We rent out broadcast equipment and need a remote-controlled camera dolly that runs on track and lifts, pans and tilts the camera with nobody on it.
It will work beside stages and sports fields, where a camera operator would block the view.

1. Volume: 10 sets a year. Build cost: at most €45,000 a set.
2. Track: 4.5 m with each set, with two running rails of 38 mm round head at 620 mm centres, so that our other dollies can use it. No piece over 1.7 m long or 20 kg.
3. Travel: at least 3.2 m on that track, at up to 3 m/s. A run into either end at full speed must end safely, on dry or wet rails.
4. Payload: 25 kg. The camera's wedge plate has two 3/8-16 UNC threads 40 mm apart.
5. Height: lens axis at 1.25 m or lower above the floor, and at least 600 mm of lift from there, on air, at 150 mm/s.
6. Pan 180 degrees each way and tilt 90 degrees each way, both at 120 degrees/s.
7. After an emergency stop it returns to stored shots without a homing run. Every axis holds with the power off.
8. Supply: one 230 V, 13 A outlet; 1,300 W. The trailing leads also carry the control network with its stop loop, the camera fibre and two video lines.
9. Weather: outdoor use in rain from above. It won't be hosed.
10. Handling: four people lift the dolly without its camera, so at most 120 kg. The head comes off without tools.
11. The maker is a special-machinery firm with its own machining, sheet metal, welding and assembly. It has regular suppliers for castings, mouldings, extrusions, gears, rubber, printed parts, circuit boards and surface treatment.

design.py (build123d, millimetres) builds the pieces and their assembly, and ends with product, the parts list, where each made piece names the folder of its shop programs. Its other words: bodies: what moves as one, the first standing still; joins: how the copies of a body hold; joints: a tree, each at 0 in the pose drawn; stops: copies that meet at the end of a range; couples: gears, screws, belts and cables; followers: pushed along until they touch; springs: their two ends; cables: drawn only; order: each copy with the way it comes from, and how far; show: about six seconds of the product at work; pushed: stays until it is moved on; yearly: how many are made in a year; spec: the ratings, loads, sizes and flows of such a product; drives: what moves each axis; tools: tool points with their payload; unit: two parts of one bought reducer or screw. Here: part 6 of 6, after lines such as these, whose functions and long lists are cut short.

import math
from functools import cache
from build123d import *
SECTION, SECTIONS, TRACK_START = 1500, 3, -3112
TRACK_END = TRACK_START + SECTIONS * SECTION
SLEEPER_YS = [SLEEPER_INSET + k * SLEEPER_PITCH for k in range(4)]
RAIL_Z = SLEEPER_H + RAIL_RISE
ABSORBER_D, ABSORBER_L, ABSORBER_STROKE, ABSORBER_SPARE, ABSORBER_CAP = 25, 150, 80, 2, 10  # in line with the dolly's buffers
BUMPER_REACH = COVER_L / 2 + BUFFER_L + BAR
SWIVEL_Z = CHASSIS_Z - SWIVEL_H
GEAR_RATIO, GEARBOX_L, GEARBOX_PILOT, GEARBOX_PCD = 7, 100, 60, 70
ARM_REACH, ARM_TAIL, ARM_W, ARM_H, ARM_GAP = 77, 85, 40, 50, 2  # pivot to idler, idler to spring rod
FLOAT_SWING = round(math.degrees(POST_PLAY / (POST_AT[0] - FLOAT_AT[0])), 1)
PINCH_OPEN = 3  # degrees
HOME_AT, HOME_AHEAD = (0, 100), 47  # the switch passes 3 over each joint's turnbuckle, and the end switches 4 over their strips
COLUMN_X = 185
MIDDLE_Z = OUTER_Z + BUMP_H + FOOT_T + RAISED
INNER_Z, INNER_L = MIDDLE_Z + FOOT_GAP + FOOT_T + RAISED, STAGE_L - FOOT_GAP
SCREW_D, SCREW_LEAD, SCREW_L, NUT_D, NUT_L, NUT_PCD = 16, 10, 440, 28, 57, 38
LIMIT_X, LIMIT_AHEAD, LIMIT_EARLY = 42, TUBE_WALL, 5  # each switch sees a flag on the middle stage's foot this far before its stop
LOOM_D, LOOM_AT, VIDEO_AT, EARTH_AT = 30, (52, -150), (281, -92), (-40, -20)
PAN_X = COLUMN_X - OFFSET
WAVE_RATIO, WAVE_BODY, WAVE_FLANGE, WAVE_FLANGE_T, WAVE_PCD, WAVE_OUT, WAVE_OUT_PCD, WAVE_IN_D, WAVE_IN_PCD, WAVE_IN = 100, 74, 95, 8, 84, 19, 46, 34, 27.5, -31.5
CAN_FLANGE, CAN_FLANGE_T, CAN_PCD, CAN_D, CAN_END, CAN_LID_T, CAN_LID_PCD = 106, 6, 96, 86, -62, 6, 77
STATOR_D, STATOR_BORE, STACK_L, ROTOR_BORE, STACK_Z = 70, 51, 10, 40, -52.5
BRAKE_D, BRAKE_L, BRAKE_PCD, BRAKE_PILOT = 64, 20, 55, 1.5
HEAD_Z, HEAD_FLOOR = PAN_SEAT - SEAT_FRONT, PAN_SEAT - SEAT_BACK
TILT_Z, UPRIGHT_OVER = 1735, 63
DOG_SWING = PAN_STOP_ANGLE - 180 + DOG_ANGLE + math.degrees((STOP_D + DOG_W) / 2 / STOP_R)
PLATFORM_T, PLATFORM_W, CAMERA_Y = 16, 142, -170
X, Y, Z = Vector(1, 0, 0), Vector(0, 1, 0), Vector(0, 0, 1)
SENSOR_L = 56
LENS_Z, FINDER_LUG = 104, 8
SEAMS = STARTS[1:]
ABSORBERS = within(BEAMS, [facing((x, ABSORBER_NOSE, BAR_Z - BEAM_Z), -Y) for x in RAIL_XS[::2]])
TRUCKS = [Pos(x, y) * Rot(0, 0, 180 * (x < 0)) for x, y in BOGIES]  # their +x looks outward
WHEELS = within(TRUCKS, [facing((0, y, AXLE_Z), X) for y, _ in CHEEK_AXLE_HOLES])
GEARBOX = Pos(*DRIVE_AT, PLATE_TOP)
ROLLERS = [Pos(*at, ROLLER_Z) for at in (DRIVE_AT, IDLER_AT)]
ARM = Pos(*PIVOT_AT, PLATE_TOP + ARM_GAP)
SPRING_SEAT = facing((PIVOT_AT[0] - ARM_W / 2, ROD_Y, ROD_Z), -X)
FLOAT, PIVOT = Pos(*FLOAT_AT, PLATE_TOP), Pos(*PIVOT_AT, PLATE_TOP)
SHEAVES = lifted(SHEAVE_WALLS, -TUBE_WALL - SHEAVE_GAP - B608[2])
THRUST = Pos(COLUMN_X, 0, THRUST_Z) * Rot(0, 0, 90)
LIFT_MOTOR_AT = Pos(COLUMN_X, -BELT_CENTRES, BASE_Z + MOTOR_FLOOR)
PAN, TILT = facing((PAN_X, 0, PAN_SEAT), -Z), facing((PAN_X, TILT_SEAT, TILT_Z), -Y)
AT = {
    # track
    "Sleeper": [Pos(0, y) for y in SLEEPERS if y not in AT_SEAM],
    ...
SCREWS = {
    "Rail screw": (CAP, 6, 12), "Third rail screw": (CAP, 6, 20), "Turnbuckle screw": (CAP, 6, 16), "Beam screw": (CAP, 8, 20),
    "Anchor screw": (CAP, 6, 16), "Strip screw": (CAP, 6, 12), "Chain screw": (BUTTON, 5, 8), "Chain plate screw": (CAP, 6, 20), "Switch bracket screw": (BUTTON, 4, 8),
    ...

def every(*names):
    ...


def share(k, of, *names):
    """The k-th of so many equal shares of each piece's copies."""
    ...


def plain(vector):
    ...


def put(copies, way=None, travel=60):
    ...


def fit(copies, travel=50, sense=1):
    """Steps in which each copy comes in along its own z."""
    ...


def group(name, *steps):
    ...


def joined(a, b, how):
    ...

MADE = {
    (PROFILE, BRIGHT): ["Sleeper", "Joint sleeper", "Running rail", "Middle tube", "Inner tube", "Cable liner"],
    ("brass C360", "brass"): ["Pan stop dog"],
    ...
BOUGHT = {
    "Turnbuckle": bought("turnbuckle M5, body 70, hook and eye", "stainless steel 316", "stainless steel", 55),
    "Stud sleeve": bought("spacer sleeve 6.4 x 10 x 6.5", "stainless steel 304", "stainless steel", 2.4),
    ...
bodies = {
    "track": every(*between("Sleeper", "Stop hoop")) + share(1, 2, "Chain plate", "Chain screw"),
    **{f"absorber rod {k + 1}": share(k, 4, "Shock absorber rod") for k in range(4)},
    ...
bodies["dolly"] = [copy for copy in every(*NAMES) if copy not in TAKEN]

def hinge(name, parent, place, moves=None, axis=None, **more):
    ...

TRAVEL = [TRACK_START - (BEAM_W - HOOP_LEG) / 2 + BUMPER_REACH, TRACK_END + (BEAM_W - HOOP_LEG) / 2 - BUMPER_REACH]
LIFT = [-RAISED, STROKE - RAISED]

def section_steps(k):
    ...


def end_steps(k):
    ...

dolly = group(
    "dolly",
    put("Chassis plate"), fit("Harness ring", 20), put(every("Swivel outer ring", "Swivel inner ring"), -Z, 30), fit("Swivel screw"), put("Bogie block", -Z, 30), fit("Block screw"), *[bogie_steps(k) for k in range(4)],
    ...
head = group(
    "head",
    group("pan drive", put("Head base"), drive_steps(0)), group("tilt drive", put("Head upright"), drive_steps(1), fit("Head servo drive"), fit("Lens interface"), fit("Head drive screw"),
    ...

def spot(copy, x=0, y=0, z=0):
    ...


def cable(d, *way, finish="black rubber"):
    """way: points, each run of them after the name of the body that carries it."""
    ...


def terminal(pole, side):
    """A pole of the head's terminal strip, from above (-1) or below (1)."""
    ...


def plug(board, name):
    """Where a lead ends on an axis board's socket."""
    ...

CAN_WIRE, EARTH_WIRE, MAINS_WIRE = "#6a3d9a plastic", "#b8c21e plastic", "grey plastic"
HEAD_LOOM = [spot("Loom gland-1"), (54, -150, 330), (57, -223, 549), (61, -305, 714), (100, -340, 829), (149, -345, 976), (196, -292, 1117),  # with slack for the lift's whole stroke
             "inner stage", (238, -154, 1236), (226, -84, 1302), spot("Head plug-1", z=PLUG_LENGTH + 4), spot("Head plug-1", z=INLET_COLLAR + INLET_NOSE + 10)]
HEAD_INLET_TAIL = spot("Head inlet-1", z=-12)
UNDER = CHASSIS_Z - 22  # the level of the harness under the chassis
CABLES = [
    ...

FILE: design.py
    cable(3.5, spot("Circuit breaker-1", -30, 8, 54), (-122, -16, 330), (-114, -30, 290), (-118, -36, 264), spot("Earth tag-4", 19, 0, 2.5), finish=EARTH_WIRE),
    cable(3.5, spot("Circuit breaker-1", -30, 12, 54), (-128, -18, 322), (-160, -26, 306), spot("Earth tag-5", 19, 0, 2.5), finish=EARTH_WIRE),
    cable(3.5, spot("Circuit breaker-1", -30, 16, 54), (-112, -24, 338), (-40, -36, 326), (14, -28, 306), spot("Earth tag-6", 19, 0, 2.5), finish=EARTH_WIRE),
    cable(3.5, spot("Travel servo drive-1", -46, 78, 54), (192, 215, 440), (176, 262, 426), spot("Earth tag-3", 19, 0, 2.5), finish=EARTH_WIRE),
    cable(8, spot("Contactor-1", 0, 39, 72), (-60, 90, 322), (0, 75, 300), (12, 30, 262), (14, 34, 236), (32, 50, UNDER), (50, 78, UNDER), (80, 85, UNDER), (112, 86, UNDER), (135, 110, UNDER), (142, 200, UNDER), (150, 222, 260), (165, 200, 400), spot("Travel servo drive-1", -24, 85, 54), finish=MAINS_WIRE),
    cable(7, spot("Contactor-1", 12, 39, 72), (-50, 84, 312), (-14, 58, 290), (-8, 26, 256), (-14, 10, UNDER), (-5, -150, 188), (-40, -255, 176), spot("Drive supply-1", 78, 56, 40), finish=MAINS_WIRE),
    cable(7, spot("Circuit breaker-1", -6, 18, 54), (-100, 44, 350), (-70, 80, 342), (-10, 74, 322), (-4, 16, 275), (-2, 14, 240), (10, -20, 200), (20, -200, 190), spot("Logic supply-1", -60, 43, 29), finish=MAINS_WIRE),
    # 48 V and 24 V
    cable(7, spot("Drive supply-1", 54, 56, 40), (-30, -240, 170), (50, -176, 178), (104, -152, 196), (138, -148, 222), (146, -140, 300), spot("Lift servo drive-1", -24, 30, 31)),
    cable(7, spot("Drive supply-1", 30, 56, 40), (-50, -220, 166), (30, -160, 180), spot("Loom gland-1", z=-30), *HEAD_LOOM),
    cable(5, spot("Safety relay-1", -7, 36, 89), (-22, 58, 356), (-14, 36, 310), (-8, 20, 275), (-4, 14, 236), (22, -40, 208), (44, -126, 200), spot("Loom gland-1", -6, 0, -20), spot("Loom gland-1", -6, 0, 0)),
    cable(7, "inner stage", HEAD_INLET_TAIL, (100, -62, 1330), (88, -42, 1368), (78, -41, 1398), (45, -36, 1397), (16, -12, 1394), (PAN_X, 0, 1412), (PAN_X, 0, 1430),
          "head", (PAN_X, 0, 1500), (PAN_X, 0, 1560), (PAN_X - 12, 0, 1580), (PAN_X - 36, -6, 1572), (PAN_X - 40, -30, 1546), (PAN_X - 28, -56, 1538), terminal(1, 1)),
    cable(6, spot("Logic supply-1", 48, 43, 29), (200, -230, 186), (225, -160, 205), (229, -148, 300), (222, -140, 440), (240, -126, 540), (236, -122, 600), spot("Motion controller-1", -36, 18, 24)),
    cable(5, spot("Safety relay-1", -7, 42, 86), (-20, 62, 352), (-12, 40, 310), (-4, 20, 275), (2, 14, 236), (30, -40, 212), (66, -126, 214), (104, -146, 214), (137, -140, 226), (138, -140, 262), (152, -116, 385), (180, -98, 432), (212, -116, 465), plug(1, "supply")),
    cable(5, spot("Logic supply-1", 24, 43, 29), (110, -220, 190), (40, -60, 196), (12, 16, 232), (12, 28, 275), (4, 58, 305), (-14, 64, 356), spot("Safety relay-1", 0, 36, 89)),
    # travel and lift motors
    cable(10, spot("Travel servo drive-1", 12, 85, 54), (135, 205, 450), (140, 200, 360), (122, 187, 328), "drive carrier", spot("Travel motor-1", 56, 0, 125)),
    cable(6, spot("Travel servo drive-1", 36, 85, 54), (118, 190, 450), (122, 186, 390), "drive carrier", spot("Travel motor-1", 56, 0, 169)),
    cable(6, spot("Travel servo drive-1", -36, 85, 54), (186, 195, 420), (166, 222, 262), (160, 205, UNDER - 10), (140, 105, UNDER - 16), (112, 86, UNDER - 16), (70, 84, UNDER - 16), (30, 62, UNDER - 16), (-100, -90, 196), spot("Braking resistor-1", 48, 14, 19), finish=MAINS_WIRE),
    cable(8, spot("Lift servo drive-1", 0, 30, 31), (170, -135, 350), (145, -105, 270), (143, -105, 232), (120, -108, 205), (118, -118, 178), spot("Lift motor-1", 46, 0, 90)),
    cable(5, spot("Lift servo drive-1", -12, 30, 31), (158, -122, 345), (142, -132, 270), (140, -132, 236), (126, -128, 222), spot("Lift motor-1", 46, 0, 134)),
    cable(4, plug(1, "brake 1"), (232, -112, 536), (244, -128, 440), (200, -148, 330), (148, -144, 270), (142, -141, 236), (128, -136, 222), spot("Lift motor-1", 46, 5, 134)),
    cable(4, plug(1, "brake 2"), (230, -110, 520), (238, -134, 440), (230, -148, 262), (230, -149, 228), (205, -174, UNDER - 10), (110, -166, UNDER - 20), (40, -90, UNDER - 4), (36, 50, UNDER), (70, 80, UNDER - 6), (118, 80, UNDER - 8), (134, 190, UNDER - 8), (155, 213, 230), (154, 213, 272),
          (124, 198, 340), "drive carrier", spot("Travel motor-1", 56, 6, 125)),
    # controller, sensors and stop circuit
    cable(5, spot("Safety relay-1", 7, 42, 86), (-16, 66, 345), (-2, 40, 310), (8, 20, 275), (10, 16, 236), (38, -40, 216), (72, -122, 220), (104, -150, 220), (138, -150, 228), (139, -150, 262), (128, -146, 450), (140, -124, 590), (165, -122, 614), spot("Motion controller-1", 12, 18, 24), finish="blue plastic"),
    cable(5, spot("Motion controller-1", 0, 18, 24), (185, -116, 598), plug(1, "bus"), finish=CAN_WIRE),
    cable(5, spot("Motion controller-1", 24, 18, 24), (150, -124, 560), (160, -112, 430), (184, -113, 392), spot("Lift servo drive-1", 12, 30, 31), finish=CAN_WIRE),
    cable(5, spot("Lift servo drive-1", 24, 30, 31), (215, -130, 340), (222, -154, 250), (200, -166, UNDER), (110, -160, UNDER - 12), (45, -90, UNDER + 4), (42, 50, UNDER + 8), (70, 86, UNDER + 8), (122, 86, UNDER + 10), (140, 215, UNDER + 10), (146, 232, 262), (150, 215, 420), spot("Travel servo drive-1", -12, 85, 54), finish=CAN_WIRE),
    cable(5, spot("Motion controller-1", 36, 18, 24), (132, -128, 560), (140, -150, 300), (136, -154, 228), (95, -152, 205), spot("Loom gland-1", 5, 0, -20), spot("Loom gland-1", 5, 0, 0), finish=CAN_WIRE),
    cable(4, spot("Limit switch-1", z=SENSOR_L + 6 - LIMIT_AHEAD), (229, -142, 170), (232, -136, 300), (214, -112, 398), (182, -90, 440), (140, -122, 470), (142, -112, 536), plug(1, "switch 4")),
    cable(4, spot("Limit switch-2", z=SENSOR_L + 6 - LIMIT_AHEAD), (222, -138, 515), (175, -126, 548), (152, -112, 557), plug(1, "switch 3")),
    cable(4, spot("Lift button contacts-1", z=-44), (183, -109, 494), (172, -113, 545), (155, -110, 568), plug(1, "switch 2")),
    cable(4, "drive carrier", spot("Home switch-1", z=SENSOR_L + 6 - HOME_AHEAD), (4, 96, 150), "dolly", (80, 0, 165), (95, -100, 160), (136, -96, 232), (138, -96, 262), (124, -114, 400), (126, -112, 560), (140, -108, 581), plug(1, "switch 1")),
    cable(4.5, "idler arm", spot("Way encoder reader-1", 0, ARM_REACH + 45.6, 5), spot("Way encoder reader-1", 0, ARM_REACH + 70, 22), "dolly", (-130, 200, 205), (-40, 60, 180), (85, -90, 178), (140, -86, 232), (141, -86, 262), (118, -108, 400), (122, -130, 520), (140, -124, 604), spot("Motion controller-1", -12, 18, 24)),
    cable(4, spot("End switch-1", z=SENSOR_L + 6 - HOME_AHEAD), (-156, -330, 130), (-100, -250, 150), (20, -100, 170), (48, 60, UNDER - 24), (72, 90, UNDER - 8), (122, 96, UNDER - 22), (148, 200, UNDER - 20), (162, 232, 262), (170, 210, 420),
          spot("Travel servo drive-1", 0, 85, 54)),
    cable(4, spot("End switch-2", z=SENSOR_L + 6 - HOME_AHEAD), (-156, 334, 130), (-100, 312, 170), (100, 300, 200), (150, 250, 215), (156, 236, 262), (160, 214, 420), spot("Travel servo drive-1", 24, 85, 54)),
    cable(5, spot("Stop button contacts-1", z=-44), (135, 215, 462), (175, 222, 462), spot("Stop button contacts-2", z=-44), finish="yellow plastic"),
    cable(5, spot("Stop button contacts-2", 0, -20, -30), (190, 236, 380), (160, 236, 262), (150, 228, UNDER + 2), (134, 102, UNDER + 16), (110, 85, UNDER + 17), (72, 90, UNDER + 12), (-2, 34, 228), (-8, 36, 270), (-16, 70, 330), spot("Safety relay-1", 4, 45, 85), finish="yellow plastic"),
    cable(4, spot("Safety relay-1", -4, 40, 89), (-60, 64, 356), spot("Contactor-1", 12, 34, 77)),
    cable(5, spot("Stop button contacts-3", 0, 20, -30), (176, -146, 360), (156, -153, 300), (147, -153, 262), (145, -154, 229), (104, -159, 223), (74, -128, 227), (45, -42, 218), (15, 21, 234), (18, 19, 270), (6, 48, 304), (-14, 72, 358),
          spot("Safety relay-1", 3, 42, 89), finish="yellow plastic"),
    # the head loom's sleeve, and spare lines to the sockets
    cable(LOOM_D, *HEAD_LOOM),
    *[cable(4, "inner stage", HEAD_INLET_TAIL, (104, -58, 1334), spot(f"Head socket-{k}", z=-30), spot(f"Head socket-{k}", z=-14)) for k in (1, 2, 3)],
    # head
    *[cable(4, "head", plug(2, "bus"), (PAN_X + s * 24, -14, 1574), (PAN_X + s * 56, -24, 1570), (PAN_X + s * 50, -40, 1578), spot(f"Head servo drive-{k}", s * 6, 20, 23), finish=CAN_WIRE) for k, s in ((1, -1), (2, 1))],
    cable(5, "head", spot("Head servo drive-1", 0, 24, 19), (0, -44, 1556), (58, -30, 1535), (72, -6, 1510), spot("Motor housing-1", CAN_D / 2 + 4, 0, STACK_Z - 4), spot("Head motor windings-1", 32, 0, -4)),
    cable(5, "head", spot("Head servo drive-2", 0, 24, 19), (50, -40, 1580), (72, -28, 1640), (74, -6, 1718), spot("Motor housing-2", CAN_D / 2 + 4, 0, STACK_Z - 4), spot("Head motor windings-2", 32, 0, -4)),
    *[cable(5, "head", terminal(k, -1), (PAN_X + s * 10 - 10, -56, 1574), spot(f"Head servo drive-{k}", -s * 12, 24, 19)) for k, s in ((1, -1), (2, 1))],
    cable(4, "head", terminal(4, -1), (PAN_X + 30, -46, 1560), (PAN_X + 52, -38, 1563), (PAN_X + 58, -26, 1600), (PAN_X + 48, -12, 1650), plug(2, "supply")),
    cable(4, "head", terminal(5, -1), (PAN_X + 22, -36, 1562), (PAN_X + 14, -20, 1566), plug(2, "bus"), finish=CAN_WIRE),
    cable(5, "head", terminal(3, 1), (PAN_X - 6, -56, 1538), spot("Lens interface-1", -6, 12, 19)),
    cable(3, "head", spot("Head brake-1", BRAKE_D / 2, 0, -12), (56, 0, 1545), (52, -6, 1606), plug(2, "brake 1")),
    cable(3, "head", spot("Head brake-2", BRAKE_D / 2, 0, -12), (57, 20, 1715), (52, -2, 1660), plug(2, "brake 2")),
    cable(4, "head", spot("Head encoder-1", 0, 23.5, -6), (6, -38, 1550), spot("Head servo drive-1", 6, 24, 19)),
    cable(4, "head", spot("Head encoder-2", 23.5, 0, -6), (62, 30, 1715), (66, -10, 1650), (60, -38, 1610), spot("Head servo drive-2", 6, 20, 23)),
    cable(5, "head", spot("Lens interface-1", 12, 12, 19), (PAN_X + 36, -38, 1540), (PAN_X + 50, 10, 1570), (PAN_X + 20, 50, 1660), (PAN_X, 68, 1706), (PAN_X, 64, 1729), (PAN_X, 50, TILT_Z), (PAN_X, 0, TILT_Z), "cradle", (PAN_X, -70, TILT_Z), (PAN_X, -88, TILT_Z), (PAN_X + 14, -103, TILT_Z - 2), (60, -105, 1728), (150, -106, 1716), (215, -124, 1722), spot("Zoom lens-1", 225, 35, LENS_Z)),
    # camera loom, with slack for lift, pan and tilt, and the leads behind the camera
    cable(LOOM_D, spot("Junction gland-1", z=-10), spot("Junction gland-1", z=26), (280, -40, 680), (207, -128, 730), (118, -197, 792), (31, -282, 883), (-42, -369, 988), (-75, -425, 1115), (-107, -426, 1254),
          "head", (-106, -355, 1365), (-106, -262, 1457), (-101, -151, 1589), "cradle", (-110, -128, 1680), spot("Camera body-1", -104, 20, 100)),
    cable(4, "cradle", spot("Viewfinder-1", 205, -12, 186), spot("Viewfinder-1", 226, -24, 166), spot("Viewfinder-1", 204, -36, 152), spot("Camera body-1", 176, -36, 156)),
    cable(12, "cradle", spot("Camera body-1", -118, 0, 140), (-146, CAMERA_Y, 1760), (-186, CAMERA_Y, 1733)),
    cable(5, "cradle", (-186, CAMERA_Y, 1733), (-233, CAMERA_Y, 1742), (-286, CAMERA_Y, 1712), (-250, CAMERA_Y, 1687), (-188, CAMERA_Y, 1687), spot("Camera body-1", -104, 0, 82)),
    cable(5, "cradle", (-186, CAMERA_Y, 1733), (-190, CAMERA_Y + 8, 1692), (-168, CAMERA_Y + 20, 1632), (-112, CAMERA_Y + 44, 1604)),
    cable(5, spot("Video socket-2", z=10), (366, -18, 540), (368, -45, 562), (338, -70, 568), spot("Video socket-1", z=22), spot("Video socket-1", z=8)),
]

product = {
    "name": "Remote camera track dolly robot with telescopic column and pan and tilt head",
    "yearly": 10,
    "pieces": {
        **{name: {"folder": name.lower().replace(" ", "_"), "material": material, "finish": finish} for (material, finish), names in MADE.items() for name in names},
        **{name: {"bought": f"{standard} M{m}x{length}"} for name, (standard, m, length) in SCREWS.items()},
        **BOUGHT,
    },
    "bodies": bodies,
    "joins": [
        *joined(every("Joint cone"), every("Running rail"), "glue"), *joined(every("Joint tongue"), every("Third rail"), "glue"),
        *joined(every("End plug"), share(0, SECTIONS, "Running rail")[::-1] + share(SECTIONS - 1, SECTIONS, "Running rail"), "glue"),
        *joined(every("Rivet nut"), [rail for rail in every("Third rail") for y in SLEEPER_YS], "crimp"),
        *joined(every("Stop hoop"), every("End beam"), "weld"), *joined(every("Absorber lug"), [beam for beam in every("End beam") for side in (0, 1)], "weld"),  # MIG fillets, 3 mm
        *joined(every("Duct bush"), ["Chassis plate-1"] * 2, "press"),
        *joined(every("Wheel tyre", "Roller tyre"), every("Wheel hub", "Roller hub"), "glue"),
        *joined(every("Wheel bearing outer ring"), [hub for hub in every("Wheel hub") for side in (0, 1)], "press"),
        *joined(every("Idler bearing outer ring", "Pivot bush"), ["Idler arm-1"] * 4 + ["Float block-1"] * 2, "press"), *joined(every("Idler bearing inner ring"), ["Idler shaft-1"] * 2, "press"),
        ["Idler circlip-1", "Idler shaft-1", "snap"], ["Arm stop pin-1", "Drive plate-1", "press"], ["Arm pin-1", "Column spigot-1", "press"], ["Tilt stop pin-1", "Cradle cheek-1", "press"],
        ["Pan stop pin-1", "Offset arm-1", "press"], *joined(every("Rotor bearing outer ring", "Rotor bearing inner ring"), every("Motor lid", "Rotor shaft"), "press"),
        ["Travel gearbox input-1", "Travel motor rotor-1", "clamp"],
        *joined(every("Rope keeper"), ["Middle tube-1"] * 3, "press"), *joined(every("Stop pad"), every("Stop block"), "glue"),
        *joined(every("Sheave bearing outer ring"), every("Rope sheave"), "press"), *joined(every("Panel nut"), ["Hood panel-1"] * 4, "press"),
        *joined(every("Switch bracket nut"), [bracket for bracket in every("Switch bracket") for side in (0, 1)], "press"),
        ["Arm clamp-1", "Column spigot-1", "clamp"],
        *joined(every("Head motor stator"), every("Motor housing"), "glue"), *joined(every("Head motor rotor"), every("Rotor shaft"), "glue"),
        *joined(every("Cable liner"), ["Offset arm-1", "Cradle cheek-1"], "glue"),
        *joined(every("Head seal", "Panel seal", "Column seal"), ["Head upright-1"] * 2 + ["Hood panel-1", "Control housing-1"], "glue"),
        *joined(every("End plate gasket"), ["Inlet plate-1", "Switch plate-1"], "glue"), ["Vent cowl-1", "Motor hood-1", "weld"],  # TIG
    ],
    "joints": [
        {"name": "travel", "type": "slide", "on": "track", "moves": "dolly", "at": [0, 0, RAIL_Z], "axis": [0, 1, 0], "range": TRAVEL},
        {"name": "lift", "type": "slide", "on": "dolly", "moves": "middle stage", "at": [COLUMN_X, 0, MIDDLE_Z], "axis": [0, 0, 1], "range": LIFT},
        {"name": "lift second stage", "type": "slide", "on": "middle stage", "moves": "inner stage", "at": [COLUMN_X, 0, INNER_Z], "axis": [0, 0, 1], "range": LIFT},
        hinge("pan", "inner stage", PAN, "head", Z, range=[-180, 180]),
        hinge("pan stop", "head", Pos(PAN_X, 0, HEAD_Z), range=[-DOG_SWING, DOG_SWING]),
        hinge("tilt", "head", TILT, "cradle", range=[-90, 90]),  # over the offset arm, the controller keeps it above TILT_FLOOR
        # the rails steer the bogies, by 4 degrees each way on a curve of 3 m radius; on this straight track they only have their play: slack
        *[hinge(f"bogie {k + 1}", "dolly", TRUCKS[k] * Pos(0, 0, SWIVEL_Z), slack=True) for k in range(4)],
        *[hinge(f"wheel {k + 1}", f"bogie {k // 2 + 1}", WHEELS[k]) for k in range(8)],
        *[{"name": f"absorber {k + 1}", "type": "slide", "on": "track", "moves": f"absorber rod {k + 1}", "at": plain(place.position), "axis": plain(place.z_axis.direction), "range": [-ABSORBER_STROKE, 0]}
          for k, place in enumerate(ABSORBERS)],
        hinge("float", "dolly", FLOAT, "drive carrier", range=[-FLOAT_SWING, FLOAT_SWING]),  # the third rail steers it
        hinge("drive roller", "drive carrier", ROLLERS[0]), hinge("travel rotor", "drive carrier", GEARBOX),
        hinge("pinch", "drive carrier", ARM, "idler arm", range=[0, PINCH_OPEN]), hinge("idler roller", "idler arm", ROLLERS[1]),
        hinge("lift screw", "dolly", THRUST), hinge("lift rotor", "dolly", LIFT_MOTOR_AT),
        *[hinge(f"sheave {k + 1}", "middle stage", SHEAVES[k]) for k in range(3)],
        hinge("pan rotor", "head", PAN, axis=Z), hinge("tilt rotor", "head", TILT),
    ],
    "stops": [
        {"joint": "travel", "at": TRAVEL[0], "between": ["Bumper bar-1", "Stop hoop-1"]}, {"joint": "travel", "at": TRAVEL[1], "between": ["Bumper bar-2", "Stop hoop-2"]},
        {"joint": "lift", "at": LIFT[0], "between": ["Middle foot-1", "Column buffer-1"]}, {"joint": "lift", "at": LIFT[1], "between": ["Middle foot-1", "Stop pad-1"]},
        *[{"joint": "pan stop", "at": s * DOG_SWING, "between": ["Pan stop dog-1", "Head base-1"]} for s in (-1, 1)],
        *[{"joint": "float", "at": s * FLOAT_SWING, "between": ["Drive plate-1", "Drive post-1"]} for s in (-1, 1)],
        {"joint": "pinch", "at": PINCH_OPEN, "between": ["Idler arm-1", "Arm stop pin-1"]},
    ],
    "couples": [
        *[{"follows": f"wheel {k + 1}", "drive": "travel", "friction": True, "between": [f"Wheel tyre-{k + 1}", f"Running rail-{3 + k // 4 + 2 * (WHEELS[k].position.Y > SEAMS[1])}"]} for k in range(8)],
        {"follows": "drive roller", "drive": "travel", "friction": True, "between": ["Roller tyre-1", "Third rail-3"]},
        {"follows": "idler roller", "drive": "travel", "friction": True, "between": ["Roller tyre-2", "Third rail-3"]},
        {"follows": "travel rotor", "drive": "drive roller", "ratio": GEAR_RATIO, "between": ["Travel gearbox input-1", "Travel gearbox output-1"], "unit": True},
        {"follows": "lift screw", "drive": "lift", "ratio": -360 / SCREW_LEAD, "between": ["Ball screw-1", "Ball nut-1"], "unit": True},
        {"follows": "lift rotor", "drive": "lift screw", "between": ["Motor pulley-1", "Screw pulley-1"], "belt": "Lift belt-1"},
        {"follows": "lift second stage", "drive": "lift", "ratio": 1, "cable": True},
        {"follows": "pan rotor", "drive": "pan", "ratio": WAVE_RATIO, "between": ["Reducer input-1", "Reducer output-1"], "unit": True},
        {"follows": "tilt rotor", "drive": "tilt", "ratio": -WAVE_RATIO, "between": ["Reducer input-2", "Reducer output-2"], "unit": True},
    ],
    "followers": [{"joint": f"absorber {k + 1}", "between": [f"Shock absorber rod-{k + 1}", f"Bar screw-{n}"], "toward": 1} for k, n in enumerate((2, 1, 3, 4))]
    + [{"joint": "pan stop", "between": ["Pan stop dog-1", "Pan stop pin-1"], "pushed": True}],
    "springs": [{"copy": "Pinch spring-1", "from": ["idler arm", plain(SPRING_SEAT.position)], "to": ["drive carrier", plain(AT["Spring washer"][0].position)]}],
    "drives": [
        {"joint": "travel", "by": ["Travel motor-1", "Travel motor rotor-1"], "rated": 260, "peak": 700, "speed": 3000, "brake": True},  # the roller grips with about 770 N on a dry rail, and half of that on a wet one
        {"joint": "lift", "by": ["Lift motor-1", "Lift motor rotor-1"], "rated": 2050, "peak": 5000, "speed": 75, "brake": True},  # the head moves twice as fast
        {"joint": "pan", "by": ["Head motor stator-1", "Head motor rotor-1"], "rated": 40, "peak": 82, "speed": 120, "brake": True},
        {"joint": "tilt", "by": ["Head motor stator-2", "Head motor rotor-2"], "rated": 40, "peak": 82, "speed": 120, "brake": True},
    ],
    "tools": [{"on": "Camera body-1", "at": [PAN_X + 30, CAMERA_Y, TILT_Z], "payload_kg": 25}],
    "cables": CABLES,
    "order": [
        *[section_steps(k) for k in range(SECTIONS)], put("@section 1"), put("@section 2", Y, 100), put("@section 3", Y, 100), put("Turnbuckle", Z), *fit("Turnbuckle nut"), *end_steps(0),
        dolly, put("@dolly", Y, TRACK_END + BUMPER_REACH + 20), *end_steps(1), put("Energy chain lower run", -X, 100), *fit(share(1, 2, "Chain screw"), 30), put("Energy chain upper run", -X, 100), *fit(share(0, 2, "Chain screw"), 30),
        *fit(every("Mains plug", "Signal plug"), 30), head, put("@head", Z, 100),
        group("camera", put(every("Wedge plate", "Camera body")), put("Zoom lens", X, 40), put(every("Viewfinder", "Microphone"), X, 120), fit("Viewfinder screw", 100)), put("@camera", Z, 100), *fit("Camera screw"),
    ],
    "show": [
        {"move": {"travel": -1000, "pan": -40, "tilt": -10}, "seconds": 1.6},
        {"move": {"lift": -280, "pan": -110, "tilt": 30}, "seconds": 1.6},
        {"move": {"travel": 880, "pan": 75, "tilt": -35}, "seconds": 2},
        {"move": {"travel": 0, "lift": 0, "pan": 0, "tilt": 0}, "seconds": 1.4},
    ],
    # The housings keep out rain from above, not a hose; the camera wears its own rain cover.
    "spec": {"grams": 158000, "volts": 230, "watts": 1300, "use": "outdoor"},
}
